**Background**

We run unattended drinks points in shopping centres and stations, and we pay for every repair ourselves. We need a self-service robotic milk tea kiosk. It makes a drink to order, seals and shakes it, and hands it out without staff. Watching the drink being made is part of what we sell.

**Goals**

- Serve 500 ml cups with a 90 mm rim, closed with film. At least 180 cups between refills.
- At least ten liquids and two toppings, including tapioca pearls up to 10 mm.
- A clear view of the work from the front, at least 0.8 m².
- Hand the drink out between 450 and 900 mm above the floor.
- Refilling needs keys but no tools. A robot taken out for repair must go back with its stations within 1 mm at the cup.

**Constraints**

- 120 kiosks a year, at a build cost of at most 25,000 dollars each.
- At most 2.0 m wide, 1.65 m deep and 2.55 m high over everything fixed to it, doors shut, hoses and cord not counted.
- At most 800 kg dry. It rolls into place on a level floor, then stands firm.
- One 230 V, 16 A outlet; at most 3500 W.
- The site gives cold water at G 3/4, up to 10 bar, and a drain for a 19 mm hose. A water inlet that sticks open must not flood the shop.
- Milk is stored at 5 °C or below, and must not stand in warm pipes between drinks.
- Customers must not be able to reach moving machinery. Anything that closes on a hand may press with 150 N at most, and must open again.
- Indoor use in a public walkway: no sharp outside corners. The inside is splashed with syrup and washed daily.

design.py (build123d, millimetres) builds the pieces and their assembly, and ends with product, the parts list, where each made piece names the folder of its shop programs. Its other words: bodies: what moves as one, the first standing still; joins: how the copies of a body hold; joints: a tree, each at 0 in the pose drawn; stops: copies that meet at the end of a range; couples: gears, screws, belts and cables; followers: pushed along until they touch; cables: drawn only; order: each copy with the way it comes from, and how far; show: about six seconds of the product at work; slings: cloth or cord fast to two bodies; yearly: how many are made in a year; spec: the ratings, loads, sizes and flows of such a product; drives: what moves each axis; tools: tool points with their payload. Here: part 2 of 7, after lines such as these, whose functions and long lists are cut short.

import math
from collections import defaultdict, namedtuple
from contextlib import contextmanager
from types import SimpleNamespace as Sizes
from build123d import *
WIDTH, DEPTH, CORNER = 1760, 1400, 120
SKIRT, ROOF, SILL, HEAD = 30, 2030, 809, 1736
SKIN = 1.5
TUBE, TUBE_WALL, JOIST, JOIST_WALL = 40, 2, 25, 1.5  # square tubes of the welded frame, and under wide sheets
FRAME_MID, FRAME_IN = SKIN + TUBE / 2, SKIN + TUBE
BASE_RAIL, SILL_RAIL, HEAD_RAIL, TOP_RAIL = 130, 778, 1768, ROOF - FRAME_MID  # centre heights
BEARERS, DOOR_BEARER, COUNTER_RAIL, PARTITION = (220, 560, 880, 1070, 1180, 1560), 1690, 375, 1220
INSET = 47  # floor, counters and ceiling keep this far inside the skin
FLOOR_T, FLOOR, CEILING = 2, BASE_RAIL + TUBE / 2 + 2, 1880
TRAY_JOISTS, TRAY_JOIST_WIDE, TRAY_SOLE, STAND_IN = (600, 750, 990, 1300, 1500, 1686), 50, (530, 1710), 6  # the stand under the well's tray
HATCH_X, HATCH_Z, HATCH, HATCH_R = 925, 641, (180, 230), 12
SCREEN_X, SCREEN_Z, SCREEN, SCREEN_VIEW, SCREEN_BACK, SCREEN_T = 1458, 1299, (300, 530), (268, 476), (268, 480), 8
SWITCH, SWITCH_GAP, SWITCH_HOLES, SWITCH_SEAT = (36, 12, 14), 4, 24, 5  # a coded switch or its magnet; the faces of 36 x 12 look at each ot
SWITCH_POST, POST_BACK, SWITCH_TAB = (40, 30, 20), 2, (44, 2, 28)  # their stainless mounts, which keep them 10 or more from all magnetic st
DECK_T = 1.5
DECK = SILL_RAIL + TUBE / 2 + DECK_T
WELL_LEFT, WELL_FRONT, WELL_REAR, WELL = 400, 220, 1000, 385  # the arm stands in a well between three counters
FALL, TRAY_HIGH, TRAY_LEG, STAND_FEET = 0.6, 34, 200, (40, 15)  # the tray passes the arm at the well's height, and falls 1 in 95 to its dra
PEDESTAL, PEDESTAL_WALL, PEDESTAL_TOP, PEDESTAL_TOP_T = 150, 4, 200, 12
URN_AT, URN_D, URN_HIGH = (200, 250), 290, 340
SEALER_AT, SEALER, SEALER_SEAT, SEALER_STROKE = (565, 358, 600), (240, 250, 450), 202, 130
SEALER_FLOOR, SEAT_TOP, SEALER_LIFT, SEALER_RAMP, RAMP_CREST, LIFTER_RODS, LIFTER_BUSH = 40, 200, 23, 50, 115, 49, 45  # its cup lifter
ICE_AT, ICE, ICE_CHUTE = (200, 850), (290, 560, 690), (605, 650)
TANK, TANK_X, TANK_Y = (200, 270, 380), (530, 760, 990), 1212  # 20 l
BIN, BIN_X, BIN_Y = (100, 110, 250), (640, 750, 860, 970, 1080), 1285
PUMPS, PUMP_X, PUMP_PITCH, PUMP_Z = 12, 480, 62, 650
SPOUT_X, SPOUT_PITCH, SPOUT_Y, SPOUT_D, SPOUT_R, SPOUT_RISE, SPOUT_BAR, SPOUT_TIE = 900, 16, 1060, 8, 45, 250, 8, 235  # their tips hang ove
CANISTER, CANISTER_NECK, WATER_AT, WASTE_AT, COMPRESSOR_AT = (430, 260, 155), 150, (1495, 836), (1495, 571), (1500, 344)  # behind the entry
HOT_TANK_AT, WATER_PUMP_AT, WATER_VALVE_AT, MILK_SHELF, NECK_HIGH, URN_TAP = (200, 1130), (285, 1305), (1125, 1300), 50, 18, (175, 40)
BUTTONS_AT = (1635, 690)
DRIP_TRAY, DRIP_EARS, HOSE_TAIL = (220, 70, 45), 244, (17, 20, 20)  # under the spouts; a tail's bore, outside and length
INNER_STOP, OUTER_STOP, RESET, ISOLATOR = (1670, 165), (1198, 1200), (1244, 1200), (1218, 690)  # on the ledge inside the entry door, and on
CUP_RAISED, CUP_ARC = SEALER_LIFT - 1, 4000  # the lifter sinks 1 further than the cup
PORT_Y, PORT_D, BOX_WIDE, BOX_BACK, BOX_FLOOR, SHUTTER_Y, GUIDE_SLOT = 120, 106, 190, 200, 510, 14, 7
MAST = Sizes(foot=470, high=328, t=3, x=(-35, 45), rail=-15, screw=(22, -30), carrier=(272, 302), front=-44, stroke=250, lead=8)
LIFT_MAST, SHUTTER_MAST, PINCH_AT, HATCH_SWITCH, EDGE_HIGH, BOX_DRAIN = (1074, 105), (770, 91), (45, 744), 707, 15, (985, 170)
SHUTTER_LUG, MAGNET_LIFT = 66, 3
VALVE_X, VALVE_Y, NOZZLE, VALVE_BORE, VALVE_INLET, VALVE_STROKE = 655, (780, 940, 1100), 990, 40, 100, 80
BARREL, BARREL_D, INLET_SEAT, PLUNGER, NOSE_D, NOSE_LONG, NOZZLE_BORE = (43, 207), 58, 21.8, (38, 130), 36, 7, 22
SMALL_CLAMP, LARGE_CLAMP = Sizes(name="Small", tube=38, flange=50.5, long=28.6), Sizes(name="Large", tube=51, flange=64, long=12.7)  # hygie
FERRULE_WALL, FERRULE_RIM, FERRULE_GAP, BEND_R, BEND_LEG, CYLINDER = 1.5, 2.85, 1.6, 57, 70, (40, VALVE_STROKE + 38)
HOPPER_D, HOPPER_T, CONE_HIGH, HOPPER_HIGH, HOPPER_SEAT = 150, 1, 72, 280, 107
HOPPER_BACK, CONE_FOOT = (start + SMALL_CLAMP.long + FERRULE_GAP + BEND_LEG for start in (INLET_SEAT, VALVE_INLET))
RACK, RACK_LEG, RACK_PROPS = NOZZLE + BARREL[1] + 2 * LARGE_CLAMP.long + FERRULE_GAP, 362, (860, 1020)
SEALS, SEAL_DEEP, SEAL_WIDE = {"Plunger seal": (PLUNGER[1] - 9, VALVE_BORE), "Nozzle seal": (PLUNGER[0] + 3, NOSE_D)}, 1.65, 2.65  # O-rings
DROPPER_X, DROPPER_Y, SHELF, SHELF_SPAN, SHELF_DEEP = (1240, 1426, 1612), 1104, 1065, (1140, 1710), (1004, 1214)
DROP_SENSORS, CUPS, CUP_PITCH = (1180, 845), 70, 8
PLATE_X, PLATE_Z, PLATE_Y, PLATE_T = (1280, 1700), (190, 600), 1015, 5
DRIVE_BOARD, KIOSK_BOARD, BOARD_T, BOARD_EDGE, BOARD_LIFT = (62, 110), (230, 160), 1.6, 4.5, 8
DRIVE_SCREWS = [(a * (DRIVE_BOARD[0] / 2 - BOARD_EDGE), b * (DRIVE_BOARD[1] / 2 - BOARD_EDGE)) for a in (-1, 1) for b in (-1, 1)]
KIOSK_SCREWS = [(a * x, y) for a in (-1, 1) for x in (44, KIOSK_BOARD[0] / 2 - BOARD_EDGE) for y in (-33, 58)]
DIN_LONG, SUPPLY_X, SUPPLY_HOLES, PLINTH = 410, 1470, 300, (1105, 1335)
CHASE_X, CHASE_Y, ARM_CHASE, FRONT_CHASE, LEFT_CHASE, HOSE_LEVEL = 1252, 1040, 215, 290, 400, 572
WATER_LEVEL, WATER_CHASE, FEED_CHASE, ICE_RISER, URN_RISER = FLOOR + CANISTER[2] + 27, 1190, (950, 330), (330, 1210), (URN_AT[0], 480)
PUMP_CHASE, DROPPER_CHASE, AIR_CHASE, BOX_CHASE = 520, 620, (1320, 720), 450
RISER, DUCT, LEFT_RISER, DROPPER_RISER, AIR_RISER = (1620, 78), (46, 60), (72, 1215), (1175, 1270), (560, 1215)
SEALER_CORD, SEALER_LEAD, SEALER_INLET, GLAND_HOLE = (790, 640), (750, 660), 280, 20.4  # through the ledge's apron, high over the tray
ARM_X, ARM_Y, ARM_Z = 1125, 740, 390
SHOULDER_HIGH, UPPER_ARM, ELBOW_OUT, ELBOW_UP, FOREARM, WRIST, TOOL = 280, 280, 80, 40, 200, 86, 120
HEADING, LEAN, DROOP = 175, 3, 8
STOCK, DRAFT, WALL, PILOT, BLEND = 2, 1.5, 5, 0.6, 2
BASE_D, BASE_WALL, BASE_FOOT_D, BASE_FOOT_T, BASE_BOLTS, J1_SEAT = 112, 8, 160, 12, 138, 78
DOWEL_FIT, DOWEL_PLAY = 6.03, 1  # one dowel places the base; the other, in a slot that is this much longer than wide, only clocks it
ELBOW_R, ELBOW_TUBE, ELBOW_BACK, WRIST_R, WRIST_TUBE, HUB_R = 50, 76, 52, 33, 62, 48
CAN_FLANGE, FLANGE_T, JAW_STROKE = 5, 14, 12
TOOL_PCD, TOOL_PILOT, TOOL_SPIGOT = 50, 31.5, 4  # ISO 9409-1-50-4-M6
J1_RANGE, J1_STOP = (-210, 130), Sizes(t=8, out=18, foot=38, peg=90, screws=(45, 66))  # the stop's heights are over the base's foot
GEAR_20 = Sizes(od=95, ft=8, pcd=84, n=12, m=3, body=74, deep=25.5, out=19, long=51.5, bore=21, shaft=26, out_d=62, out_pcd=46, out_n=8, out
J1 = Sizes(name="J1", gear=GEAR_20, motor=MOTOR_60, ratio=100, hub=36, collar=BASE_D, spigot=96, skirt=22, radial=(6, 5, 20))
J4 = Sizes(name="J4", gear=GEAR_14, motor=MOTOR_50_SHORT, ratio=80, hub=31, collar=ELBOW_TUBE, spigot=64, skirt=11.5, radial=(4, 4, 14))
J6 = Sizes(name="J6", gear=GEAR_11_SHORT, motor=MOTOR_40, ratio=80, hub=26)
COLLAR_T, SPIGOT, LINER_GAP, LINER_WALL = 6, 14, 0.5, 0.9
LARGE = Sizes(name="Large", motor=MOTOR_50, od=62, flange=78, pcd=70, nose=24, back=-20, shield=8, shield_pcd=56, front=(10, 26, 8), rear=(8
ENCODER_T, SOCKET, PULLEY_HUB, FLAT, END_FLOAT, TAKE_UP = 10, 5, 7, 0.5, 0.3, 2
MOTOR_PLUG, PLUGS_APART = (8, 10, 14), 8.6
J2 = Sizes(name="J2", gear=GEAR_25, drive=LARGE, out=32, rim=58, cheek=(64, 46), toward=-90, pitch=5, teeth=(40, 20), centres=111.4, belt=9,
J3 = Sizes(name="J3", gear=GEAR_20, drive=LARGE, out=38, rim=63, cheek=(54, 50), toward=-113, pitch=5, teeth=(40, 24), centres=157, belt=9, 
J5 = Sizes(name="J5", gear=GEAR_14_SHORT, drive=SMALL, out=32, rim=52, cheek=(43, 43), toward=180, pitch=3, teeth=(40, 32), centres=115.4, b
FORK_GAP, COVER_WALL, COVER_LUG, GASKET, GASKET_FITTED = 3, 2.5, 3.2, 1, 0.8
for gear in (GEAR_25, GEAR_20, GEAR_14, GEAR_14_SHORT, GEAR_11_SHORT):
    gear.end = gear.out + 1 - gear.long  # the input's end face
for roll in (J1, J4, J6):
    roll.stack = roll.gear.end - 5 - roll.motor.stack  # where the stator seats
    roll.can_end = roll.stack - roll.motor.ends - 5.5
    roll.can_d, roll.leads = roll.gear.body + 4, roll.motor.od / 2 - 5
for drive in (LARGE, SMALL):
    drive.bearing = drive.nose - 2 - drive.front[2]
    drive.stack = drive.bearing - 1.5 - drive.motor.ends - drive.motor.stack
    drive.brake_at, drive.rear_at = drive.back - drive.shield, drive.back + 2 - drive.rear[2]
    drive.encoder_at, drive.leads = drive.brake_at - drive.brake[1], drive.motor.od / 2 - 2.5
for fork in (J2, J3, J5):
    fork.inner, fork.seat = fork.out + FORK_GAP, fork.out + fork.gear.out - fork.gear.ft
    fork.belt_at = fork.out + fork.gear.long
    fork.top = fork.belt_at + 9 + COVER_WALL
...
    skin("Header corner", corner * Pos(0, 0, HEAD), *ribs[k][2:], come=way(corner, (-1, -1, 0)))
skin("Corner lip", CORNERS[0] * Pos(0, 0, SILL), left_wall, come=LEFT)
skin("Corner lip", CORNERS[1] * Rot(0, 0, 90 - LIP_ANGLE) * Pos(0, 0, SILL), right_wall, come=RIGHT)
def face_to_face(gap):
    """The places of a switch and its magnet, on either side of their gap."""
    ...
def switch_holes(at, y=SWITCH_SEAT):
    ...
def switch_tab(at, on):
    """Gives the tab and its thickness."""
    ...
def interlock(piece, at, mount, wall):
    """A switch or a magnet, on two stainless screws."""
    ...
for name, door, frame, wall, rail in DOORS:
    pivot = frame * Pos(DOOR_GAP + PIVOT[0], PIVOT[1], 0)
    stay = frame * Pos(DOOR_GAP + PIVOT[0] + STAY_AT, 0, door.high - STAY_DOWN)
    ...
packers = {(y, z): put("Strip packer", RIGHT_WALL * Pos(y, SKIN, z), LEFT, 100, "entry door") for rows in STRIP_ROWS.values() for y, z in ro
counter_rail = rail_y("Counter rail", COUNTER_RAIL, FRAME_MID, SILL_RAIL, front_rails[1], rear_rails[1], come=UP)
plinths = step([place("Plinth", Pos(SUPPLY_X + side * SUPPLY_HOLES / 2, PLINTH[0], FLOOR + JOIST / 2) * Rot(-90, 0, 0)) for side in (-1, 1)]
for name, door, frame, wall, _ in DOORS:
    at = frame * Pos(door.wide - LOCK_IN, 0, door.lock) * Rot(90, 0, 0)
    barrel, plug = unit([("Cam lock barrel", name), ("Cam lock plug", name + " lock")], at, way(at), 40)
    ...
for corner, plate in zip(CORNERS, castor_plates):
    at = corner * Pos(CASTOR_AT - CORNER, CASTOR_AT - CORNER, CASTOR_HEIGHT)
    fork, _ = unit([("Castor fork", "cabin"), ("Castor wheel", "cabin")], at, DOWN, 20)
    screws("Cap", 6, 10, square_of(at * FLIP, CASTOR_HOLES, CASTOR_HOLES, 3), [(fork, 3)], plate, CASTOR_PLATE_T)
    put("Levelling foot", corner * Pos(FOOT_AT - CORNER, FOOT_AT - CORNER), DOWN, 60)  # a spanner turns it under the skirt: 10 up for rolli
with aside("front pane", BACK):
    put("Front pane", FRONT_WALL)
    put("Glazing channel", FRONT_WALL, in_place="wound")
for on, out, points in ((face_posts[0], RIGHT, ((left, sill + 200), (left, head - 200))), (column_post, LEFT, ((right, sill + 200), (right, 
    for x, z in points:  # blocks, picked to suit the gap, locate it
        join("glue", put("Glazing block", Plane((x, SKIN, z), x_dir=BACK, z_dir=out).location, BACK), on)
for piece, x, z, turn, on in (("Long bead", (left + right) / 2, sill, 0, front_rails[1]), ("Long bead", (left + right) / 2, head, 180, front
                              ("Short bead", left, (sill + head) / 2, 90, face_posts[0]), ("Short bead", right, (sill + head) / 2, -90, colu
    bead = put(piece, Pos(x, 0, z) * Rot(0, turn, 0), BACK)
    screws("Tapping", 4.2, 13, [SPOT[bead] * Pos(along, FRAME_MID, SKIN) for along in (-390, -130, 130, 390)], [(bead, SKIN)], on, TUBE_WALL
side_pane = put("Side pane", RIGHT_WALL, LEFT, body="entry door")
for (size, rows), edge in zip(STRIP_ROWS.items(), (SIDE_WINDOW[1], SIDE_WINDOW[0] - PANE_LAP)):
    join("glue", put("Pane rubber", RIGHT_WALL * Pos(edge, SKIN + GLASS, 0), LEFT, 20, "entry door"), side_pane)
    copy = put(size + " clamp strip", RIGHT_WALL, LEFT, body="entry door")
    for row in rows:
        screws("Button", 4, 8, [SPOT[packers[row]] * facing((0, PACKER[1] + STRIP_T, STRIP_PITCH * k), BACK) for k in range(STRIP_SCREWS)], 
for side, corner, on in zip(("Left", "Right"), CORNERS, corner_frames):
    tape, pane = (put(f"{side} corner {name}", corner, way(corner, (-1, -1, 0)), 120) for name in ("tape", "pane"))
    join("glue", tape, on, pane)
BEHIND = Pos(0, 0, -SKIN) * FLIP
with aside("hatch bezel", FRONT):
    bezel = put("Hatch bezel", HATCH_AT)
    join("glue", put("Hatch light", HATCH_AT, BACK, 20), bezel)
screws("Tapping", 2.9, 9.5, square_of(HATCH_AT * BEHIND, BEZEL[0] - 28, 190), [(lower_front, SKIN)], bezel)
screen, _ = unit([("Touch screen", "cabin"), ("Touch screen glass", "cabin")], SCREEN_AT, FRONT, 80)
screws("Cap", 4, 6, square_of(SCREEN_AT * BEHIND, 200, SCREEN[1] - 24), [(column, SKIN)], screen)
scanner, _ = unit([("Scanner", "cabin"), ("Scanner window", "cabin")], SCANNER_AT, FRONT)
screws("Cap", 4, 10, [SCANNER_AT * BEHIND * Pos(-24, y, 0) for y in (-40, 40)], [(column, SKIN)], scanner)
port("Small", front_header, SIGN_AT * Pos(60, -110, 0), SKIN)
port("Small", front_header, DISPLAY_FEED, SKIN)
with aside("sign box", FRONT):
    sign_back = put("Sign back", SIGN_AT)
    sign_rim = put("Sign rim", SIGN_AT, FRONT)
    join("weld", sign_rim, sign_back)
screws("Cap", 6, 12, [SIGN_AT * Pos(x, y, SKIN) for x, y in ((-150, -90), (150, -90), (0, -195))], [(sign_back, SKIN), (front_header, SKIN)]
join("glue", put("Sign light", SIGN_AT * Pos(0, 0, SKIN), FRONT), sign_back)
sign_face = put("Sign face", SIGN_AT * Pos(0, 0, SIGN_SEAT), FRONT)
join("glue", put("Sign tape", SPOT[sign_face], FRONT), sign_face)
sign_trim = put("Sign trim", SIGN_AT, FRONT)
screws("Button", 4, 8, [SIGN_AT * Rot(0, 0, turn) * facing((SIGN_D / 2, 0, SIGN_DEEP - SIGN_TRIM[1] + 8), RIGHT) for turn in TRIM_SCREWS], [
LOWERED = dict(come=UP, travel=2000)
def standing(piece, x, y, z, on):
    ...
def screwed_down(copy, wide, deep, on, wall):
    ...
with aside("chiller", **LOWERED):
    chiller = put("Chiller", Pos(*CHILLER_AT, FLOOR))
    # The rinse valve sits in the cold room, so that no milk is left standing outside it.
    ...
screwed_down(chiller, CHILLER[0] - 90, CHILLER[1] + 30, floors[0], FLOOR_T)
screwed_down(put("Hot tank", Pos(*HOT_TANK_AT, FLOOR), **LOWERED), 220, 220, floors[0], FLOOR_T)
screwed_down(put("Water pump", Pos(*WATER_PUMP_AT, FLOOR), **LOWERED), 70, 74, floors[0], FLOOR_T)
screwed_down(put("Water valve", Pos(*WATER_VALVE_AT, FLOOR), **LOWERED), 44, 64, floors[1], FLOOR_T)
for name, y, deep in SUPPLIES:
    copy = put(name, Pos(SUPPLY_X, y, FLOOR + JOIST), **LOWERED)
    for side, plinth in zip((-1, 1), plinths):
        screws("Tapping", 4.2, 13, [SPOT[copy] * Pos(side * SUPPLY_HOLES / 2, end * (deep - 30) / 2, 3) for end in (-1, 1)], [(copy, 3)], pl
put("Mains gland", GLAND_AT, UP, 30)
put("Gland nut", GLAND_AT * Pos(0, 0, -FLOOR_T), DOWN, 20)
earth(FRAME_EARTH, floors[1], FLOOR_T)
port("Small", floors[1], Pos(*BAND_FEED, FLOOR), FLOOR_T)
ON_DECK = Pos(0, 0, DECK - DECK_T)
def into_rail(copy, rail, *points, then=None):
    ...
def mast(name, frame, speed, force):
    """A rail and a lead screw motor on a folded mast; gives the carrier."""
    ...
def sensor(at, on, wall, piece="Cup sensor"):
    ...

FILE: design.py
def button(piece, at, on):
    bore(on, at, 22.5, SKIN)
    put(piece, at, way(at))
    put("Stop button nut", at * Pos(0, 0, -SKIN), way(at, DOWN))


with aside("left counter", path=[[40, 0, 0], [0, 0, 2000]]):
    left_counter = put("Left counter", ON_DECK)
    for z in (LEFT_CHASE, HOSE_LEVEL):
        port("Large", left_counter, facing((WELL_LEFT, CHASE_Y, z), RIGHT))
    port("Large", left_counter, facing((WELL_LEFT, *FEED_CHASE), RIGHT))
    for riser in (LEFT_RISER, ICE_RISER):
        port("Large", left_counter, Pos(*riser, DECK))
    port("Small", left_counter, Pos(*URN_RISER, DECK))
into_rail(left_counter, left_rails[1], (24, 220), (24, 700), (24, 1180))
into_rail(left_counter, counter_rail, (COUNTER_RAIL, 100), (COUNTER_RAIL, 520), (COUNTER_RAIL, 1300))
for x in TANK_X:
    standing("Tank", x, TANK_Y, FLOOR, floors[x > WIDTH / 2])
LIFT_AT, SHUTTER_AT = Pos(*LIFT_MAST, MAST.foot) * Rot(0, 0, -90), Pos(*SHUTTER_MAST, MAST.foot)
STOP_AT, ISOLATOR_AT = (Pos(*INNER_STOP, DECK), facing((WIDTH, *OUTER_STOP), RIGHT)), facing((WIDTH, *ISOLATOR), RIGHT)
with aside("ledge", path=[[0, 40, 0], [0, 0, 2000]]):
    ledge = put("Ledge", ON_DECK)
    bore(ledge, Pos(HATCH_X, PORT_Y, DECK), PORT_D, DECK_T)
    box = put("Pickup box", Pos(HATCH_X, BOX_BACK, BOX_FLOOR), DOWN)
    box_side, box_floor = put("Pickup side", SPOT[box], DOWN), put("Pickup floor", SPOT[box], DOWN)
    join("weld", box, ledge, box_side, box_floor)
    join("weld", box_side, ledge, box_floor)
    NIPPLE_AT = Pos(*BOX_DRAIN, BOX_FLOOR) * FLIP
    bore(box_floor, NIPPLE_AT, 6, DECK_T)
    join("weld", put("Drain nipple", NIPPLE_AT, DOWN, 20), box_floor)
    # The rising shutter brings its magnet squarely up to the switch.
    switch_at, magnet_at = face_to_face(Pos(HATCH_X - BOX_WIDE / 2 - DECK_T - SWITCH_TAB[0] / 2, SHUTTER_Y + 2 + MAGNET_LIFT, HATCH_SWITCH))
    switch_at *= Pos(0, SWITCH[1], 0) * Rot(0, 0, 180)
    hatch_tab, HATCH_LEAD = switch_tab(switch_at, box), switch_at * facing((0, 0, SWITCH[2] / 2), FRONT)
    bore(hatch_tab[0], HATCH_LEAD * FLIP, 6, SWITCH_TAB[1])
    PICKUP_SENSOR = Pos(HATCH_X, BOX_BACK, 600) * Rot(90, 0, 0)
    sensor(PICKUP_SENSOR, box, DECK_T)
    for x in (-12, 12):
        bore(ledge, facing(spot(PICKUP_SENSOR, x, 0, BOX_BACK - WELL_FRONT), BACK), 10, DECK_T)  # for the screwdriver
    PINCH_SENSOR = Plane((HATCH_X - BOX_WIDE / 2, *PINCH_AT), x_dir=BACK, z_dir=RIGHT).location  # looks along the hatch's upper edge
    sensor(PINCH_SENSOR, box, DECK_T)
    interlock("Door switch", switch_at, *hatch_tab)
    port("Large", ledge, facing((CHASE_X, WELL_FRONT, FRONT_CHASE), BACK))
    port("Large", ledge, Pos(*RISER, DECK))
    port("Small", ledge, Pos(SCREEN_X, RISER[1] + 10, DECK))
    CORD_GLAND = facing((SEALER_CORD[0], WELL_FRONT, SEALER_CORD[1]), BACK)
    bore(ledge, CORD_GLAND, GLAND_HOLE, DECK_T)
    join("weld", put("Gland weld nut", CORD_GLAND * Pos(0, 0, -DECK_T), FRONT, 20), ledge)
    button("Stop button", STOP_AT[0], ledge)
    carrier = mast("lift", LIFT_AT, 100, 50)
    paddle = put("Lift paddle", LIFT_AT * Pos(MAST.rail, 0, MAST.carrier[1]), body="lift", path=[[0, 0, 3], [-43, 0, 0], [0, -200, 0]])
    screws("Button", 4, 10, [SPOT[paddle] * Pos(0, y, 3) for y in (-23, -37)], [(paddle, 3)], carrier)
    carrier = mast("shutter", SHUTTER_AT, 80, 45)
    guide = put("Shutter guide", Pos(HATCH_X + BOX_WIDE / 2 + DECK_T, SHUTTER_Y, 0), FRONT)
    screws("Tapping", 2.9, 9.5, [facing((HATCH_X + BOX_WIDE / 2, SHUTTER_Y + 18, z), LEFT) for z in (560, 720)], [(box_side, DECK_T)], guide)
    lugs = [SHUTTER_AT * facing((x, MAST.front, MAST.carrier[0] + 7), FRONT) for x in (MAST.rail, 8)]
    spacers(4, 31, lugs, "shutter")
    with aside("shutter", path=[[-12, 0, 0], [0, -40, 0]]):
        shutter = put("Shutter", Pos(HATCH_X, SHUTTER_Y, HATCH_Z), body="shutter")
        spacers(3, MAGNET_LIFT, switch_holes(magnet_at, -MAGNET_LIFT), "shutter")
        screws("Cap", 3, 10, switch_holes(magnet_at), [(put("Door magnet", magnet_at, BACK, 20, "shutter"), SWITCH_SEAT), (None, MAGNET_LIFT)], shutter, 2)
    screws("Cap", 4, 40, [at * Pos(0, 0, 33) for at in lugs], [(shutter, 2), (None, 31)], carrier)
    EDGE_AT = Pos(HATCH_X, SHUTTER_Y, SILL_RAIL - TUBE / 2 - 1 - EDGE_HIGH)
    join("glue", put("Sensing edge", EDGE_AT, body="shutter", path=[[0, 0, 6], [0, -40, 0]]), shutter)
into_rail(ledge, front_rails[1], *[(x, FRAME_IN - 6.5) for x in (470, 700, 1150)])
screwed_down(put("Compressor", Pos(*COMPRESSOR_AT, FLOOR), **LOWERED), 330, 156, floors[1], FLOOR_T)
for name, piece, at in (("Fresh water tank", "Suction lance", WATER_AT), ("Canister", "Float switch", WASTE_AT)):
    canister = standing(name, *at, FLOOR, floors[1])
    join("rests", put(piece, SPOT[canister] * Pos(CANISTER_NECK, 0, CANISTER[2] + NECK_HIGH), UP, 200), canister)
APRON = WELL_REAR + DECK_T
PLATE_AT = Pos(0, PLATE_Y, 0) * Rot(-90, 0, 0)  # x to the right, y down, z to the rear
DRIVE_AT = [PLATE_AT * Pos(PLATE_X[0] + 40 + 68 * k, -440, PLATE_T + BOARD_LIFT) for k in range(6)]
KIOSK_AT, DIN_AT, MANIFOLD_AT = PLATE_AT * Pos(1415, -300, PLATE_T + BOARD_LIFT), PLATE_AT * Pos(1490, -552, PLATE_T), PLATE_AT * Pos(1620, -300, PLATE_T)
PUMP_AT = [Pos(PUMP_X + PUMP_PITCH * k, APRON, PUMP_Z) * Rot(-90, 0, 0) for k in range(PUMPS)]
SWITCHGEAR = [("Leakage breaker", 36), *[("Breaker", 18)] * 5, ("Sealer contactor", 18), *[("Contactor", 45)] * 2, ("Inrush limiter", 18), ("Safety relay", 23), ("Hatch relay", 23), ("Terminals", 62), ("Brake chopper", 30)]
PLATE_EARTH = PLATE_AT * Pos(1660, -225, PLATE_T)
TRAY_AT = Pos(ARM_X, 0, WELL) * Rot(0, FALL, 0) * Pos(-ARM_X, 0, 0)


def well(x):
    """The height of the tray's floor."""
    return spot(TRAY_AT, x)[2]


# The tray is a folded trough with both ends welded in, watertight; no screw or cable passes through its floor.
with aside("tray", **LOWERED):
    tray = put("Well tray", TRAY_AT * Pos(0, 0, -DECK_T))
    tray_ends = step([place("Tray end", Pos(x, 0, well(x))) for x in (WELL_LEFT, WIDTH - INSET - DECK_T)])
    stand = put("Sealer stand", Pos(*SEALER_AT))
    join("weld", tray, *tray_ends, stand)
    DRAIN_AT = TRAY_AT * Pos(WASTE_AT[0] + CANISTER_NECK, WASTE_AT[1])  # over the waste canister's neck
    bore(tray, DRAIN_AT, 20, DECK_T)
    join("weld", put("Drain spigot", DRAIN_AT * Pos(0, 0, -DECK_T - JOIST), DOWN), tray)
    joists = step([place("Tray joist", TRAY_AT * Pos(x, WELL_FRONT + STAND_IN, -DECK_T - JOIST / 2) * Rot(-90, 0, 0)) for x in TRAY_JOISTS], DOWN)
    join("weld", tray, *joists)
    # Legs and soles take a person's weight to the bearers. The legs lap the joists' sides, so one length suits the whole fall.
    lap = (TRAY_JOIST_WIDE + JOIST) / 2 + 0.05
    for y in (WELL_FRONT + STAND_IN + JOIST / 2, WELL_REAR - STAND_IN - JOIST / 2):
        legs = step([place("Tray leg", Pos(SPOT[joist].position.X + (-lap if joist == joists[-1] else lap), y, FLOOR + JOIST)) for joist in joists], DOWN)
        for leg, joist in zip(legs, joists):
            join("weld", leg, joist)
        join("weld", put("Tray sole", Pos(TRAY_SOLE[0], y, FLOOR + JOIST / 2) * Rot(0, 90, 0), DOWN), *legs)
put("Pedestal sealant", TRAY_AT * Pos(ARM_X, ARM_Y), in_place="poured")
port("Small", ledge, facing((BOX_DRAIN[0], WELL_FRONT, BOX_CHASE), BACK))
port("Small", ledge, facing((SEALER_LEAD[0], WELL_FRONT, SEALER_LEAD[1]), BACK))
put("Mains gland", CORD_GLAND, BACK, 30)  # it seals and grips the sealer's cord
isolator, handle = put("Isolator", ISOLATOR_AT * BEHIND, LEFT), put("Isolator handle", ISOLATOR_AT, RIGHT)
bore(right_wall, ISOLATOR_AT, 10, SKIN)
screws("Tapping", 4.2, 13, square_of(ISOLATOR_AT, 48, 48, 3), [(handle, 3), (right_wall, SKIN)], isolator)
with aside("rear counter", path=[[0, 5, 0], [0, 0, 275], [0, -45, 0], [0, 0, 1800]]):
    rear_counter = put("Rear counter", ON_DECK)
    partition = put("Partition", Pos(PARTITION, 0, 0), DOWN)  # tanks, pumps and hoses to its left, the electrics to its right
    join("weld", partition, rear_counter)
    for y, z in ((CHASE_Y, LEFT_CHASE), (CHASE_Y, PUMP_CHASE), (DROPPER_RISER[1], DROPPER_CHASE), AIR_CHASE):
        port("Large", partition, facing((PARTITION, y, z), LEFT))
    with aside("spouts"):
        tie = put("Spout tie", Pos(SPOUT_X, SPOUT_Y, DECK + SPOUT_TIE))
        spouts = [put("Spout", Pos(SPOUT_X + SPOUT_PITCH * k, SPOUT_Y, DECK), UP, 240) for k in range(PUMPS)]
        bar = put("Spout bar", Pos(SPOUT_X, SPOUT_Y, DECK), DOWN)
        for spout in spouts:
            bore(rear_counter, SPOT[spout], SPOUT_D + 4, DECK_T)
            bore(bar, SPOT[spout] * Pos(0, 0, SPOUT_BAR), SPOUT_D + 0.2, SPOUT_BAR)
            bore(tie, SPOT[spout] * Pos(0, 0, SPOUT_TIE + 3), SPOUT_D + 0.2, 3)
            join("weld", spout, bar, tie)
    screws("Button", 5, 16, [SPOT[bar] * Pos(SPOUT_PITCH * k, 0, SPOUT_BAR) for k in (-1.25, PUMPS + 0.25)], [(bar, SPOUT_BAR), (rear_counter, DECK_T)])
    DRIP_AT = Pos(SPOUT_X + SPOUT_PITCH * (PUMPS - 1) / 2, WELL_REAR, DECK - 5)  # it takes the rinse water down to the well without a splash
    screws("Tapping", 4.2, 13, [DRIP_AT * facing((side * DRIP_EARS / 2, -DECK_T, -12), FRONT) for side in (-1, 1)], [(put("Drip tray", DRIP_AT, FRONT), DECK_T)], rear_counter, DECK_T)
    for z in (ARM_CHASE, FRONT_CHASE):
        port("Large", rear_counter, facing((CHASE_X, WELL_REAR, z), FRONT))
    port("Large", rear_counter, facing((WATER_CHASE, WELL_REAR, WATER_LEVEL), FRONT))
    for x in BIN_X:
        port("Small", rear_counter, Pos(x, BIN_Y - BIN[1] / 2 - 22, DECK))
    for riser in (DROPPER_RISER, AIR_RISER):
        port("Large", rear_counter, Pos(*riser, DECK))
    for at in PUMP_AT:
        pump = put("Dosing pump", at, BACK)
        screws("Tapping", 4.2, 13, [at * Pos(0, y, -DECK_T) * FLIP for y in (-38, 38)], [(rear_counter, DECK_T)], pump)
        join("clamp", put("Tube sensor", at * Pos(-16, 35, 52), DOWN, 20), pump)  # an empty inlet takes that drink off the menu
    at = Pos(BUTTONS_AT[0], WELL_REAR, BUTTONS_AT[1]) * Rot(90, 0, 0)
    panel, _ = unit([("Button panel", "cabin"), ("Button caps", "cabin")], at, FRONT)
    screws("Tapping", 4.2, 13, square_of(at, 116, 116, 2), [(panel, 2)], rear_counter, DECK_T)
    bore(rear_counter, at, 16, DECK_T)
    posts = square_of(PLATE_AT * Pos(sum(PLATE_X) / 2, -405, 0) * FLIP, PLATE_X[1] - PLATE_X[0] - 20, 370)
    spacers(5, PLATE_Y - APRON, posts, come=BACK)
    with aside("electrical plate", BACK):
        plate = put("Electrical plate", PLATE_AT, BACK)
        earth(PLATE_EARTH, plate, PLATE_T)
    screws("Button", 5, 20, [at * Pos(0, 0, PLATE_Y - WELL_REAR) for at in posts], [(rear_counter, DECK_T), (None, PLATE_Y - APRON)], plate, PLATE_T)
    for name, points, at in [("Drive board", DRIVE_SCREWS, at) for at in DRIVE_AT] + [("Kiosk board", KIOSK_SCREWS, KIOSK_AT)]:
        holes_at = [at * Pos(*point) for point in points]
        spacers(3, BOARD_LIFT, [h * Pos(0, 0, -BOARD_LIFT) for h in holes_at])
        screws("Cap", 3, 14, [h * Pos(0, 0, BOARD_T) for h in holes_at], [(put(name, at, BACK, 20), BOARD_T), (None, BOARD_LIFT)], plate, PLATE_T)
    din = put("DIN rail", DIN_AT, BACK)
    screws("Cap", 4, 6, [DIN_AT * Pos(x, 0, 1) for x in (-170, 0, 170)], [(din, 1)], plate, PLATE_T)
    x = 6 - DIN_LONG / 2
    for name, wide in SWITCHGEAR:
        join("clamp", put(name, DIN_AT * Pos(x + wide / 2, 0, 0), RIGHT, DIN_LONG + 10), din)
        x += wide + 0.5
    screws("Cap", 4, 10, square_of(MANIFOLD_AT, 110, 50, 5), [(put("Air manifold", MANIFOLD_AT, BACK), 5)], plate, PLATE_T)
into_rail(rear_counter, rear_rails[1], (500, DEPTH - 24), (1000, DEPTH - 24), (1500, DEPTH - 24), then=[[0, -60, 0]])
join("glue", put("Partition sealant", Pos(PARTITION, 0, 0), in_place="poured"), partition, floors[1])
button("Stop button", STOP_AT[1], right_wall)
button("Reset button", facing((WIDTH, *RESET), RIGHT), right_wall)
for rim, on, out, points in ((tray_ends[0], left_counter, RIGHT, [(WELL_LEFT + DECK_T, y) for y in (530, 900)]), (tray, ledge, BACK, [(x, WELL_FRONT + DECK_T) for x in (740, 1200, 1650)]),
                             (tray, rear_counter, FRONT, [(x, WELL_REAR - DECK_T) for x in (480, 850, 1250, 1650)])):
    screws("Tapping", 4.2, 13, [facing((x, y, round(well(x)) + 24), out) for x, y in points], [(rim, DECK_T)], on, DECK_T, then=[[40 * v for v in out]])

# ---------------------------------------------------------------- The arm
# Every screw in the arm and on the two masts is set with threadlocker. A drive's rating is the lower of its reducer's and its motor's, at 8.5 A peak a phase:
# the motor's torque less the drag of the reducer's seals and grease (0.49 N m at J2, 0.32 at J1 and J3, 0.11 at J4), through a mesh of 75 %.
# A link's x points forward, its y up and its z along the pitch axes, to the belts' side. A forked link has its origin on the fork's axis.
BASE_AT = Pos(ARM_X, ARM_Y, ARM_Z)
J1.at = BASE_AT * Rot(0, 0, HEADING) * Pos(0, 0, J1_SEAT)
J2.at = BASE_AT * Rot(0, 0, HEADING) * Pos(0, 0, SHOULDER_HIGH) * Rot(90, 0, 0)
J3.at = J2.at * Rot(0, 0, LEAN) * Pos(0, UPPER_ARM, 0)
ELBOW_AT = J3.at * Rot(0, 0, -LEAN - DROOP)
J4.at = ELBOW_AT * Pos(ELBOW_OUT - J4.gear.out, ELBOW_UP, 0) * Rot(0, 90, 0)
J5.at = ELBOW_AT * Pos(ELBOW_OUT + FOREARM, ELBOW_UP, 0)
WRIST_AT = J5.at * Rot(0, 0, DROOP)
J6.at = WRIST_AT * Pos(WRIST - FLANGE_T - J6.gear.out, 0, 0) * Rot(0, 90, 0)
HAND_AT = WRIST_AT * Pos(WRIST, 0, 0) * Rot(-90, 0, 0)

SHOULDER_FOOT = SHOULDER_HIGH - J1_SEAT - J1.gear.out - COLLAR_T + PILOT
FOREARM_ROOT = FOREARM - COLLAR_T + PILOT
ELBOW_FACE, WRIST_FACE = ELBOW_OUT - J4.gear.out - CAN_FLANGE, WRIST - FLANGE_T - J6.gear.out - CAN_FLANGE
GRIPPER, FINGER, JAW_T = (10, 38, 96, 50), (12, 30, 20), 10  # body: from x, to x, wide, high
JAW_TOP, FINGER_GAP = FINGER[2] / 2 + JAW_T, 0.8
LEADS = {}  # each axis: its motor's plug, its encoder's socket, and where the leads enter the motor


def reducer(j, at, fixed, moving, turning, come):
    size = "J1 and J3" if j.gear is GEAR_20 else j.name
    return unit([(f"{size} reducer housing", fixed), (f"{size} reducer output", moving), (f"{size} reducer input", turning)], at, come, 60)


def stator_and_rotor(name, at, fixed, turning, come):
    return unit([(f"{name} stator", fixed), (f"{name} windings", fixed), (f"{name} rotor", turning)], at, come, 60)


def bearing(name, at, inner, outer, come):
    return unit([(f"Bearing {name} inner ring", inner), (f"Bearing {name} outer ring", outer)], at, come, 40)


def stock_length(need):
    return min(n for n in (6, 8, 10, 12, 14, 16, 18, 20, 25, 30, 35, 40, 45) if n >= need)


def roll_joint(j, housing, fixed, moving, limits, rating):
    """A reducer with its motor and encoder in a can, built aside and screwed into the housing; gives the output."""
    g, turning, out, back = j.gear, j.name + " rotor", way(j.at), way(j.at, DOWN)
    with aside(j.name + " drive", out, 90):
        case, output, shaft = reducer(j, j.at, fixed, moving, turning, out)
        hub = put(j.name + " rotor hub", j.at, back, 20, turning)
        screws("Cap", g.in_m, j.hub + 4, circle_of(j.at * Pos(0, 0, g.end - j.hub) * FLIP, g.in_pcd, 3), [(hub, j.hub)], shaft)
        stator, _, rotor = stator_and_rotor("Wrist motor" if j is J6 else j.name + " motor", j.at * Pos(0, 0, j.stack), fixed, turning, back)
        can = put(j.name + " motor can", j.at, back, 80, fixed)
        reader, ring = unit([(j.name + " encoder reader", fixed), (j.name + " encoder ring", turning)], j.at * Pos(0, 0, j.can_end) * FLIP, back, 20)
        screws("Cap", 2.5, 8, circle_of(SPOT[reader], j.motor.od - 6, 3, 4, 60), [(reader, 4)], can, 4)
        for copy, z in ((reader, 4), (can, 0)):
            bore(copy, SPOT[reader] * Pos(j.leads, 0, z), 4, 4)
        join("glue", put("Lead grommet", SPOT[reader] * Pos(j.leads, 0, -4.5), back, 20, fixed), can)
        plug = put("Motor plug", SPOT[reader] * Rot(0, 0, 120) * Pos(j.leads, 0, 4), back, 20, fixed)
        join("glue", plug, reader)
        LEADS[j.name] = SPOT[plug] * Pos(0, 0, MOTOR_PLUG[2]), SPOT[reader] * Pos(*polar(j.leads, 240), 4 + SOCKET), SPOT[reader] * Pos(j.leads, 0, j.can_end - j.stack + j.motor.ends)
        join("glue", hub, rotor, ring)
        join("glue", can, stator)
    grip = g.ft + CAN_FLANGE
    screws("Cap", g.m, stock_length(grip + 4.5), circle_of(j.at, g.pcd, g.n, g.ft, 180 / g.n), [(case, g.ft), (can, CAN_FLANGE)], housing)
    joint(j.name, "hinge", fixed, j.at, moves=moving, range=limits)
    joint(turning, "hinge", fixed, j.at)
    COUPLES.append({"follows": turning, "drive": j.name, "ratio": -j.ratio, "between": [shaft, output], "unit": True})
    DRIVES.append({"joint": j.name, "by": [stator, rotor], **rating})
    return output


def collar(j, output, body):
    """The collar on a roll joint's output, with its cable liner."""
    g = j.gear
    copy = put(j.name + " collar", j.at, way(j.at), 40, body)
    screws("Cap", g.out_m, 10, circle_of(j.at, g.out_pcd, g.out_n, g.out + COLLAR_T - PILOT), [(copy, COLLAR_T - PILOT)], output)
    join("glue", put(j.name + " cable liner", j.at, way(j.at), 110, body), copy)
    return copy


def onto_spigot(j, casting, copy):
    g, (count, size, long) = j.gear, j.radial
    around = [j.at * Rot(0, 0, 360 * (k + 0.5) / count) * Pos(j.collar / 2 - 0.3, 0, g.out + COLLAR_T - PILOT + SPIGOT / 2) * Rot(0, 90, 0) for k in range(count)]
    screws("Countersunk", size, long, around, [(casting, (j.collar - j.spigot) / 2 - 0.3)], copy, 10, travel=150)


def cartridge(j, at, fixed):
    """A braked servo motor with its pulley; gives can, stator, rotor and pulley."""
    d, turning, out, back = j.drive, j.name + " motor", way(at), way(at, DOWN)
    shaft = put(d.name + " motor shaft", at, body=turning)
    stator, _, rotor = stator_and_rotor("Pitch motor" if d is LARGE else "Wrist motor", at * Pos(0, 0, d.stack), fixed, turning, back)
    front = bearing("6000" if d is LARGE else "626", at * Pos(0, 0, d.bearing), turning, fixed, out)
    can = put(d.name + " motor can", at, out, 80, fixed)
    rear = bearing("608" if d is LARGE else "625", at * Pos(0, 0, d.rear_at), turning, fixed, back)
    shield = put(d.name + " end shield", at, back, 60, fixed)
    tail = at * Pos(0, 0, d.brake_at) * FLIP
    screws("Cap", 2.5, 12, circle_of(tail, d.shield_pcd, 3, start=60), [(shield, d.shield)], can)
    bore(shield, tail * Pos(0, d.leads, 0), 4, d.shield + 2)
    join("glue", put("Lead grommet", tail * Pos(0, d.leads, -d.shield - 2.5), back, 20, fixed), shield)
    brake, _ = unit([(d.name + " brake", fixed), (d.name + " brake disc", turning)], tail, back, 50)
    encoder, magnet = unit([(d.name + " encoder", fixed), (d.name + " encoder hub", turning)], at * Pos(0, 0, d.encoder_at) * FLIP, back, 20)
    grip = d.brake[1] + ENCODER_T
    screws("Cap", d.brake[3], grip + 5, circle_of(tail, d.brake[2], 3, grip), [(encoder, ENCODER_T), (brake, d.brake[1])], shield, d.shield + 2)
    plug = put("Motor plug", tail * Pos(-PLUGS_APART / 2, 0, grip), back, 20, fixed)
    join("glue", plug, encoder)
    LEADS[j.name] = SPOT[plug] * Pos(0, 0, MOTOR_PLUG[2]), tail * Pos(PLUGS_APART / 2, 0, grip + SOCKET), tail * Pos(0, d.leads, -d.shield - 2)
    pulley = put(j.name + " motor pulley", at * Pos(0, 0, j.belt_at - j.seat), out, 30, turning)
    hub = SPOT[pulley] * Pos(d.front[0] / 2 - FLAT + 5, 0, -j.belt / 2 - 1.5 - PULLEY_HUB / 2) * Rot(0, 90, 0)
    bore(pulley, hub * Pos(0, 0, 1), 3, 6, "tap")
    put("Set screw M3x5", hub, way(hub), 10, turning)
    join("glue", shaft, rotor, magnet)
    join("glue", can, stator)
    join("press", shaft, front[0], rear[0])
    join("glue", shield, rear[1])  # set with retaining compound under a light preload
    return can, stator, rotor, pulley


def cover_screws(j):
    """Where a side cover is screwed, along and across it."""
    (big, small), slope = j.cheek, (j.cheek[0] - j.cheek[1]) / j.centres
    return [(x, side * round((big - slope * x) / math.sqrt(1 - slope ** 2) - 5.5, 1)) for x in j.screws for side in (-1, 1)]


def pitch_joint(j, fork, link, at, moving, come, limits, rating):
    """The next link's hub goes into the fork; then reducer, trunnion, motor and belt. Gives the link."""
    g, d, fixed, turning, out, back = j.gear, j.drive, BODY_OF[fork], j.name + " input", way(j.at), way(j.at, DOWN)
    small, large, wide = j.support
    belts, wires, motor = j.at, j.at * FLIP, j.at * Pos(*j.motor_at, 0)
    with aside(j.name + " hub", come, 130):
        hub = put(link, at, body=moving)
        join("glue", put(j.name + " face seal", wires * Pos(0, 0, j.out + PILOT), back, 20, moving), hub)
    reach = j.rim - j.seat
    for side, diameter in ((belts, g.od + 2), (motor, d.flange + TAKE_UP), (wires, large + 21)):
        bore(fork, side * Pos(0, 0, j.rim), diameter, reach, "seat")
    for side, diameter, more in ((belts, g.body + 0.04, 1), (motor, d.od + TAKE_UP, 1 if d is LARGE else 10), (wires, large + 1, 1)):
        bore(fork, side * Pos(0, 0, j.seat), diameter, j.seat - j.inner + more, "seat")
    bore(hub, belts * Pos(0, 0, j.out + PILOT), g.out_d + 0.04, PILOT, "seat")
    bore(hub, belts * Pos(0, 0, j.out), g.shaft + 3, 2, "seat")
    bore(hub, wires * Pos(0, 0, j.out + PILOT), large - 0.015, wide + PILOT, "seat")  # N7
    bore(hub, wires * Pos(0, 0, j.out - wide), large - 5, 2 * j.out - wide - 6, "seat")
    case, output, shaft = reducer(j, belts * Pos(0, 0, j.out + g.out) * FLIP, fixed, moving, turning, out)
    screws("Cap", g.m, stock_length(g.ft + 1.5 * g.m), circle_of(belts, g.pcd, g.n, j.seat + g.ft, 180 / g.n), [(case, g.ft)], fork, j.seat - j.inner)
    screws("Cap", g.out_m, 10, circle_of(wires, g.out_pcd, g.out_n, 6 - j.out), [(hub, 6)], output)
    inner, outer = bearing(f"68{small // 5:02d}", wires * Pos(0, 0, j.out - wide), fixed, moving, back)
    trunnion = put(j.name + " trunnion", wires, back, 50, fixed)
    screws("Cap", 3, 10, circle_of(wires, large + 11, 4, j.seat + 4, 45), [(trunnion, 4)], fork, j.seat - j.inner)
    join("press", outer, hub)
    join("glue", inner, trunnion)  # a slip fit with retaining compound: the ring finds its own place
    wheel = put(j.name + " reducer pulley", belts * Pos(0, 0, j.belt_at), out, 20, turning)
    screws("Cap", g.in_m, 8, circle_of(belts, g.in_pcd, 6, j.belt_at + 3), [(wheel, 4)], shaft)
    with aside(j.name + " cartridge", out, 90):
        can, stator, rotor, pulley = cartridge(j, motor * Pos(0, 0, j.seat) * Rot(0, 0, j.toward + 90), fixed)
    washers = step([place("Washer M3", at, fixed) for at in circle_of(SPOT[can], d.pcd, 4, 4, 45)], out, 20)
    screws("Cap", 3, 10, [SPOT[washer] * Pos(0, 0, 0.8) for washer in washers], [(washers[0], 0.8), (can, 4)], fork, deep=11, clear=3 + TAKE_UP)  # wide holes: the motor slides to tension the belt
    # The belt is laid round the motor's flanged pulley and slid onto the reducer's plain one; then the motor is drawn back and tightened.
    belt = put(j.name + " belt", belts * Rot(0, 0, j.toward) * Pos(0, 0, j.belt_at), body=fixed, in_place="wound")
    for side in (belts * Rot(0, 0, j.toward), belts * Rot(0, 0, j.toward) * FLIP):
        put(j.cover + " gasket", side * Pos(0, 0, j.rim - (GASKET - GASKET_FITTED) / 2), way(side), 50, fixed)
        cover = put(j.cover, side * Pos(0, 0, j.rim + GASKET_FITTED), way(side), 50, fixed)
        screws("Cap", 3, 10, [side * Pos(x, y, j.rim + GASKET_FITTED + COVER_LUG) for x, y in cover_screws(j)], [(cover, COVER_LUG), (None, GASKET_FITTED)], fork)
    joint(j.name, "hinge", fixed, j.at, moves=moving, range=limits)
    joint(turning, "hinge", fixed, j.at)
    joint(j.name + " motor", "hinge", fixed, motor)
    COUPLES.append({"follows": turning, "drive": j.name, "ratio": -100, "between": [shaft, output], "unit": True})
    COUPLES.append({"follows": j.name + " motor", "drive": turning, "between": [pulley, wheel], "belt": belt})
    DRIVES.append({"joint": j.name, "by": [stator, rotor], "brake": True, **rating})
    return hub


DOWELS = circle_of(BASE_AT, BASE_BOLTS, 2)
for at in DOWELS:
    bore(pedestal_top, at, 6, PEDESTAL_TOP_T, "ream")
    join("press", put("Dowel 6x16", at * Pos(0, 0, -8), UP, 20), pedestal_top)
bore(pedestal_top, BASE_AT, 84, PEDESTAL_TOP_T)
base = put("Arm base", BASE_AT)
bore(base, DOWELS[0] * FLIP, DOWEL_FIT, BASE_FOOT_T, "ream")
screws("Cap", 8, 25, circle_of(BASE_AT, BASE_BOLTS, 4, BASE_FOOT_T, 45), [(base, BASE_FOOT_T)], pedestal_top, PEDESTAL_TOP_T)
output = roll_joint(J1, base, "cabin", "shoulder", list(J1_RANGE), dict(rated=35, peak=54, speed=120))
turntable = collar(J1, output, "shoulder")
# A screw's head in the collar meets the stop a degree past each end of J1's range, so that the harness cannot be wound up.
peg = BASE_AT * Rot(0, 0, HEADING) * Pos(BASE_D / 2, 0, J1_STOP.peg) * Rot(0, 90, 0)
bore(turntable, peg, 6, 8, "tap")
put("Cap screw M6x10", peg, way(peg), 12, "shoulder")
at = BASE_AT * Rot(0, 0, HEADING + sum(J1_RANGE) / 2 + 180) * Pos(BASE_D / 2, 0, 0)
end_stop = put("J1 stop", at, way(at, RIGHT), 20)
for z, wall in zip(J1_STOP.screws, (BASE_WALL, None)):
    screws("Cap", 4, 25, [at * Pos(J1_STOP.out, 0, z) * Rot(0, 90, 0)], [(end_stop, J1_STOP.out)], base, wall)
with aside("arm", **LOWERED):
    shoulder = put("Shoulder", J2.at, body="shoulder")
    bore(shoulder, J2.at * facing((0, -SHOULDER_FOOT, 0), FRONT), J1.spigot + 0.04, SPIGOT + 0.5, "seat")
    upper_arm = pitch_joint(J2, shoulder, "Upper arm", J3.at, "upper arm", UP, [-110 - LEAN, 110 - LEAN], dict(rated=58, peak=110, speed=100))
    elbow = pitch_joint(J3, upper_arm, "Elbow", ELBOW_AT, "elbow", UP, [-63, 207], dict(rated=40, peak=82, speed=120))  # the last six degrees at each end are only for an unrolled forearm
    bore(elbow, J4.at * Pos(0, 0, -CAN_FLANGE), J4.can_d + 0.04, -J4.can_end + 4, "seat")
    output = roll_joint(J4, elbow, "elbow", "forearm", [-170, 170], dict(rated=7.8, peak=23, speed=180))
    at = ELBOW_AT * Pos(-ELBOW_BACK, ELBOW_UP, 0) * Rot(0, -90, 0)
    screws("Cap", 3, 10, circle_of(at, ELBOW_TUBE - 10, 4, 4, 45), [(put("Elbow cap", at, way(at), 20, "elbow"), 4)], elbow)
    spigot, forearm = collar(J4, output, "forearm"), put("Forearm", J5.at, way(J4.at), 30, "forearm")
    onto_spigot(J4, forearm, spigot)
    bore(forearm, J5.at * facing((-FOREARM_ROOT, 0, 0), LEFT), J4.spigot + 0.04, SPIGOT + 0.5, "seat")
    bore(forearm, J5.at * facing((-92, 40, 0), BACK), 12, 12)  # the gripper's hoses come out here
    join("glue", put("Hose bush", J5.at * facing((-92, 37.3, 0), BACK), way(J5.at, BACK), 20, "forearm"), forearm)
    wrist = pitch_joint(J5, forearm, "Wrist", WRIST_AT, "wrist", way(J5.at, RIGHT), [-110 - DROOP, 110 - DROOP], dict(rated=7.8, peak=22, speed=180))
    bore(wrist, J6.at * Pos(0, 0, -CAN_FLANGE), J6.can_d + 0.04, -J6.can_end + 4, "seat")
    output = roll_joint(J6, wrist, "wrist", "hand", [-180, 180], dict(rated=4.5, peak=9, speed=240))
    ahead = way(J6.at)
    flange = put("Tool flange", J6.at, ahead, 30, "hand")
    screws("Cap", 4, 8, circle_of(J6.at, J6.gear.out_pcd, J6.gear.out_n, J6.gear.out + 3.5), [(flange, 3.5)], output)
    dowel = J6.at * Pos(TOOL_PCD / 2, 0, J6.gear.out + FLANGE_T)
    bore(flange, dowel, 6, FLANGE_T + PILOT, "ream")
    join("press", put("Dowel 6x16", dowel * Pos(0, 0, -10), ahead, 20, "hand"), flange)
    plate = put("Gripper plate", HAND_AT, ahead, 20, "hand")
    bore(plate, dowel * Pos(0, 0, GRIPPER[0]), 6.03, GRIPPER[0], "ream")
    screws("Cap", 6, 12, circle_of(J6.at, TOOL_PCD, 4, J6.gear.out + FLANGE_T + 3, 45), [(plate, 3)], flange, FLANGE_T + PILOT, sunk=GRIPPER[0] - 3)
    at = HAND_AT * Pos(GRIPPER[1], 0, 0)
    gripper, *fingers = step([place("Gripper", HAND_AT, "hand"), place("Left finger", at, "left jaw"), place("Right finger", at, "right jaw")], ahead, 20)
    screws("Cap", 4, 30, square_of(HAND_AT * Pos(GRIPPER[1] - 5, 0, 0) * Rot(0, 90, 0), 38, 72), [(gripper, GRIPPER[1] - GRIPPER[0] - 5)], plate, GRIPPER[0], sunk=5)
    for side, finger, turn in zip((1, -1), fingers, (Pos(0, 0, FINGER[2] / 2), Pos(0, 0, JAW_TOP) * FLIP)):
        jaw = put("Jaw", at * turn, UP, 20, BODY_OF[finger])
        screws("Button", 4, 16, [at * Pos(FINGER[0] / 2 + 1, side * y, JAW_TOP) for y in (9, 25)], [(jaw, JAW_T)], finger)
        joint(BODY_OF[finger], "slide", "hand", at, (0, side, 0), range=[0, JAW_STROKE])
        for end in (0, JAW_STROKE):
            stop(BODY_OF[finger], end, finger, gripper)
    COUPLES.append({"follows": "right jaw", "drive": "left jaw", "ratio": 1, "between": fingers[::-1], "unit": True})
    DRIVES.append({"joint": "left jaw", "by": [gripper, fingers[0]], "rated": 30, "peak": 48, "speed": 24})
onto_spigot(J1, shoulder, turntable)

# ---------------------------------------------------------------- Stations
sealer, _, seat, lifter = unit([("Sealer", "cabin"), ("Sealer reels", "cabin"), ("Sealer tray", "sealer tray"), ("Sealer lifter", "sealer lifter")], Pos(*SEALER_AT), **LOWERED)
screws("Cap", 6, 12, square_of(Pos(*SEALER_AT) * Pos(0, 0, -2) * FLIP, 180, 190), [(stand, 2)], sealer)
joint("sealer tray", "slide", "cabin", Pos(*SEALER_AT), FRONT, range=[0, SEALER_STROKE])
for end in (0, SEALER_STROKE):
    stop("sealer tray", end, seat, sealer)
DRIVES.append({"joint": "sealer tray", "by": [sealer, seat], "rated": 40, "peak": 60, "speed": 100})
# As the tray runs out, a ramp raises the lifter: the cup stands on it with its rim 22 over the seat, where the jaws leave it and take it again.
joint("sealer lifter", "slide", "sealer tray", Pos(*SEALER_AT) * Pos(LIFTER_RODS, SEALER_SEAT, 110), DOWN, range=[0, SEALER_LIFT])
FOLLOWERS = [{"joint": "sealer lifter", "between": [lifter, sealer], "toward": 1}]
screwed_down(put("Ice maker", Pos(*ICE_AT, DECK), **LOWERED), ICE[0] - 60, ICE[1] + 30, left_counter, DECK_T)
urn = unit([(name, "cabin") for name in ("Urn", "Urn foot", "Urn lid", "Urn bail")], Pos(*URN_AT, DECK), **LOWERED)
join("rests", urn[1], left_counter)
for x in BIN_X:
    standing("Syrup bin", x, BIN_Y, DECK, rear_counter)

CUP_AT = HAND_AT * Pos(TOOL, 0, JAW_TOP)
put("Cup", CUP_AT, UP, 150, "cup")
SEAT = (SEALER_AT[0], SEALER_AT[1] + SEALER_SEAT)
far = CUP_AT * Rot(0, 0, -math.degrees(math.atan2(SEAT[1] - ARM_Y, SEAT[0] - ARM_X))) * Pos(CUP_ARC, -SEALER_STROKE / 2)
joint("cup", "turn-slide", "hand", far, DOWN, range={"slide": [0, MAST.stroke], "turn": [-2, 0]}, after={"left jaw": JAW_STROKE, "cup.slide": 20}, comes_out=True, holds_by=["Cup-1", "Jaw-1"])


def clamp_up(size, at, clear, *ends):
    """Its halves come up from below, that far open."""
    for half, side in (("clamp", clear), ("clamp jaw", -clear)):
        join("clamp", put(f"{size.name} {half}", at, path=[way(at, (side, 0, 0)), [0, 0, -300]]), *ends)


# A rising plunger uncovers the inlet and sucks topping from the hopper; falling, it shuts the inlet and pushes 45 ml out through the duckbill.
# Hopper, bend and body come off for washing by three hand clamps, and plunger and nozzle nut unscrew by hand.
VALVE_AT, JOINT_SIDE = [Pos(VALVE_X, y, NOZZLE) for y in VALVE_Y], Pos(0, 0, FERRULE_GAP / 2)
PROP_FOOT = round(well(TRAY_JOISTS[0] - JOIST / 2), 1)

with aside("toppings", **LOWERED):
    rack = put("Hopper rack", Pos(VALVE_X - HOPPER_BACK, VALVE_Y[1], RACK))
    props = [put(name, Pos(TRAY_JOISTS[0], y, z), DOWN) for name, y, z in zip(("Long rack prop", "Short rack prop"), RACK_PROPS, (PROP_FOOT, DECK))]  # they stand on tray and counter
    join("weld", rack, *props)
    necks = [at * Pos(0, 0, BARREL[1] + LARGE_CLAMP.long) * JOINT_SIDE for at in VALVE_AT]
    holders = step([place("Large ferrule", neck * JOINT_SIDE) for neck in necks], DOWN)
    join("weld", rack, *holders)
    for k, (at, neck, holder) in enumerate(zip(VALVE_AT, necks, holders), 1):
        name, top, axis = f"valve {k}", at * Pos(0, 0, RACK + 2 - NOZZLE), at * Pos(-HOPPER_BACK, 0, 0)
        inlet = at * Pos(-INLET_SEAT - SMALL_CLAMP.long, 0, VALVE_INLET) * Rot(0, -90, 0) * JOINT_SIDE
        outlet = axis * Pos(0, 0, VALVE_INLET + BEND_LEG) * JOINT_SIDE
        bore(rack, top, CYLINDER[0] + 6, 2)  # wider than the cylinder: it vents the room over the plunger
        bore(rack, top * Pos(-HOPPER_BACK, 0, 0), HOPPER_SEAT, 2)
        cylinder, rod = unit([("Air cylinder", "cabin"), ("Air cylinder rod", name)], top, UP, 130)
        screws("Cap", 4, 12, circle_of(top, 78, 2, 5, 90), [(cylinder, 5), (rack, 2)])
        with aside(name + " plunger", DOWN, 20):
            plunger = put("Plunger", at, body=name)
            bore(plunger, at * Pos(0, 0, PLUNGER[1]), 8, 18, "blind")
            grip, _ = [put(seal, at * Pos(0, 0, z), body=name, in_place="opened") for seal, (z, _) in SEALS.items()]  # stretched over the plunger's tip
        with aside(name + " body", DOWN, 190):
            valve = put("Valve body", at)
            bore(valve, at * facing((-BARREL_D / 2, 0, VALVE_INLET), LEFT), SMALL_CLAMP.tube + 0.2, BARREL_D / 2 - INLET_SEAT, "seat")
            bore(valve, at * facing((-INLET_SEAT, 0, VALVE_INLET), LEFT), SMALL_CLAMP.tube - 2 * FERRULE_WALL, 13, "seat")
            mouth, branch = put("Large ferrule", neck * FLIP * JOINT_SIDE), put("Small ferrule", inlet * FLIP * JOINT_SIDE, LEFT)
            nozzle = put("Nozzle", at, DOWN, 20)
            join("weld", valve, mouth, branch, nozzle)
            put("Duckbill", at, DOWN, 20)
            put("Nozzle nut", at, DOWN, 40)  # it traps the duckbill's flange, and stops on the nozzle's shoulder
            put("Large clamp gasket", neck)
        clamp_up(LARGE_CLAMP, neck, 100, holder, mouth)
        put("Small clamp gasket", inlet, LEFT, 20)
        bend = put("Feed bend", axis * Pos(0, 0, VALVE_INLET), LEFT, 20)
        clamp_up(SMALL_CLAMP, inlet * Rot(0, 0, 90), 30, branch, bend)
        put("Small clamp gasket", outlet, UP, 100)
        with aside(name + " hopper", UP, 100):
            shell = put("Hopper", axis * Pos(0, 0, CONE_FOOT + CONE_HIGH))
            cone, spout = put("Hopper cone", axis * Pos(0, 0, CONE_FOOT), DOWN), put("Small ferrule", outlet * JOINT_SIDE, DOWN)
            join("weld", cone, shell, spout)
        clamp_up(SMALL_CLAMP, outlet * Rot(0, 0, 90), 30, bend, spout)
        join("rests", put("Hopper lid", SPOT[shell] * Pos(0, 0, HOPPER_HIGH)), shell)
        joint(name, "slide", "cabin", at, range=[0, VALVE_STROKE], holds_by=[grip, valve])  # without air, the O-ring's grip carries plunger and rod
        for end in (0, VALVE_STROKE):
            stop(name, end, rod, cylinder)
        DRIVES.append({"joint": name, "by": [cylinder, rod], "rated": 185, "peak": 245, "speed": 200})
for y in (740, 885, 1045, 1160):
    screws("Tapping", 4.2, 13, [Pos(COUNTER_RAIL + 6, y, DECK + 2)], [(rack, 2), (left_counter, DECK_T)], counter_rail, TUBE_WALL, then=[[0, BIN_Y - y, 0], [0, 0, ROOF - DECK]])

DROPPER_AT = [Pos(x, DROPPER_Y, SHELF + 2) for x in DROPPER_X]
CAM_ANGLES, POST_ANGLES = (90, 210, 330), (45, 135, 210, 330)  # the motor turns the first cam; the others run on two of the posts
with aside("drop sensors", **LOWERED):
    bracket = put("Sensor bracket", Pos(DROPPER_X[1], DROP_SENSORS[0], DECK))
    for x in DROPPER_X:
        at = Pos(x, *DROP_SENSORS) * Rot(90, 0, 0)  # sees a cup that has fallen into the jaws, and not the stack
        sensor(at, bracket, DECK_T)
screws("Tapping", 4.2, 13, [SPOT[bracket] * Pos(x, 17, DECK_T) for x in (-140, 140)], [(bracket, DECK_T)], rear_counter, DECK_T)
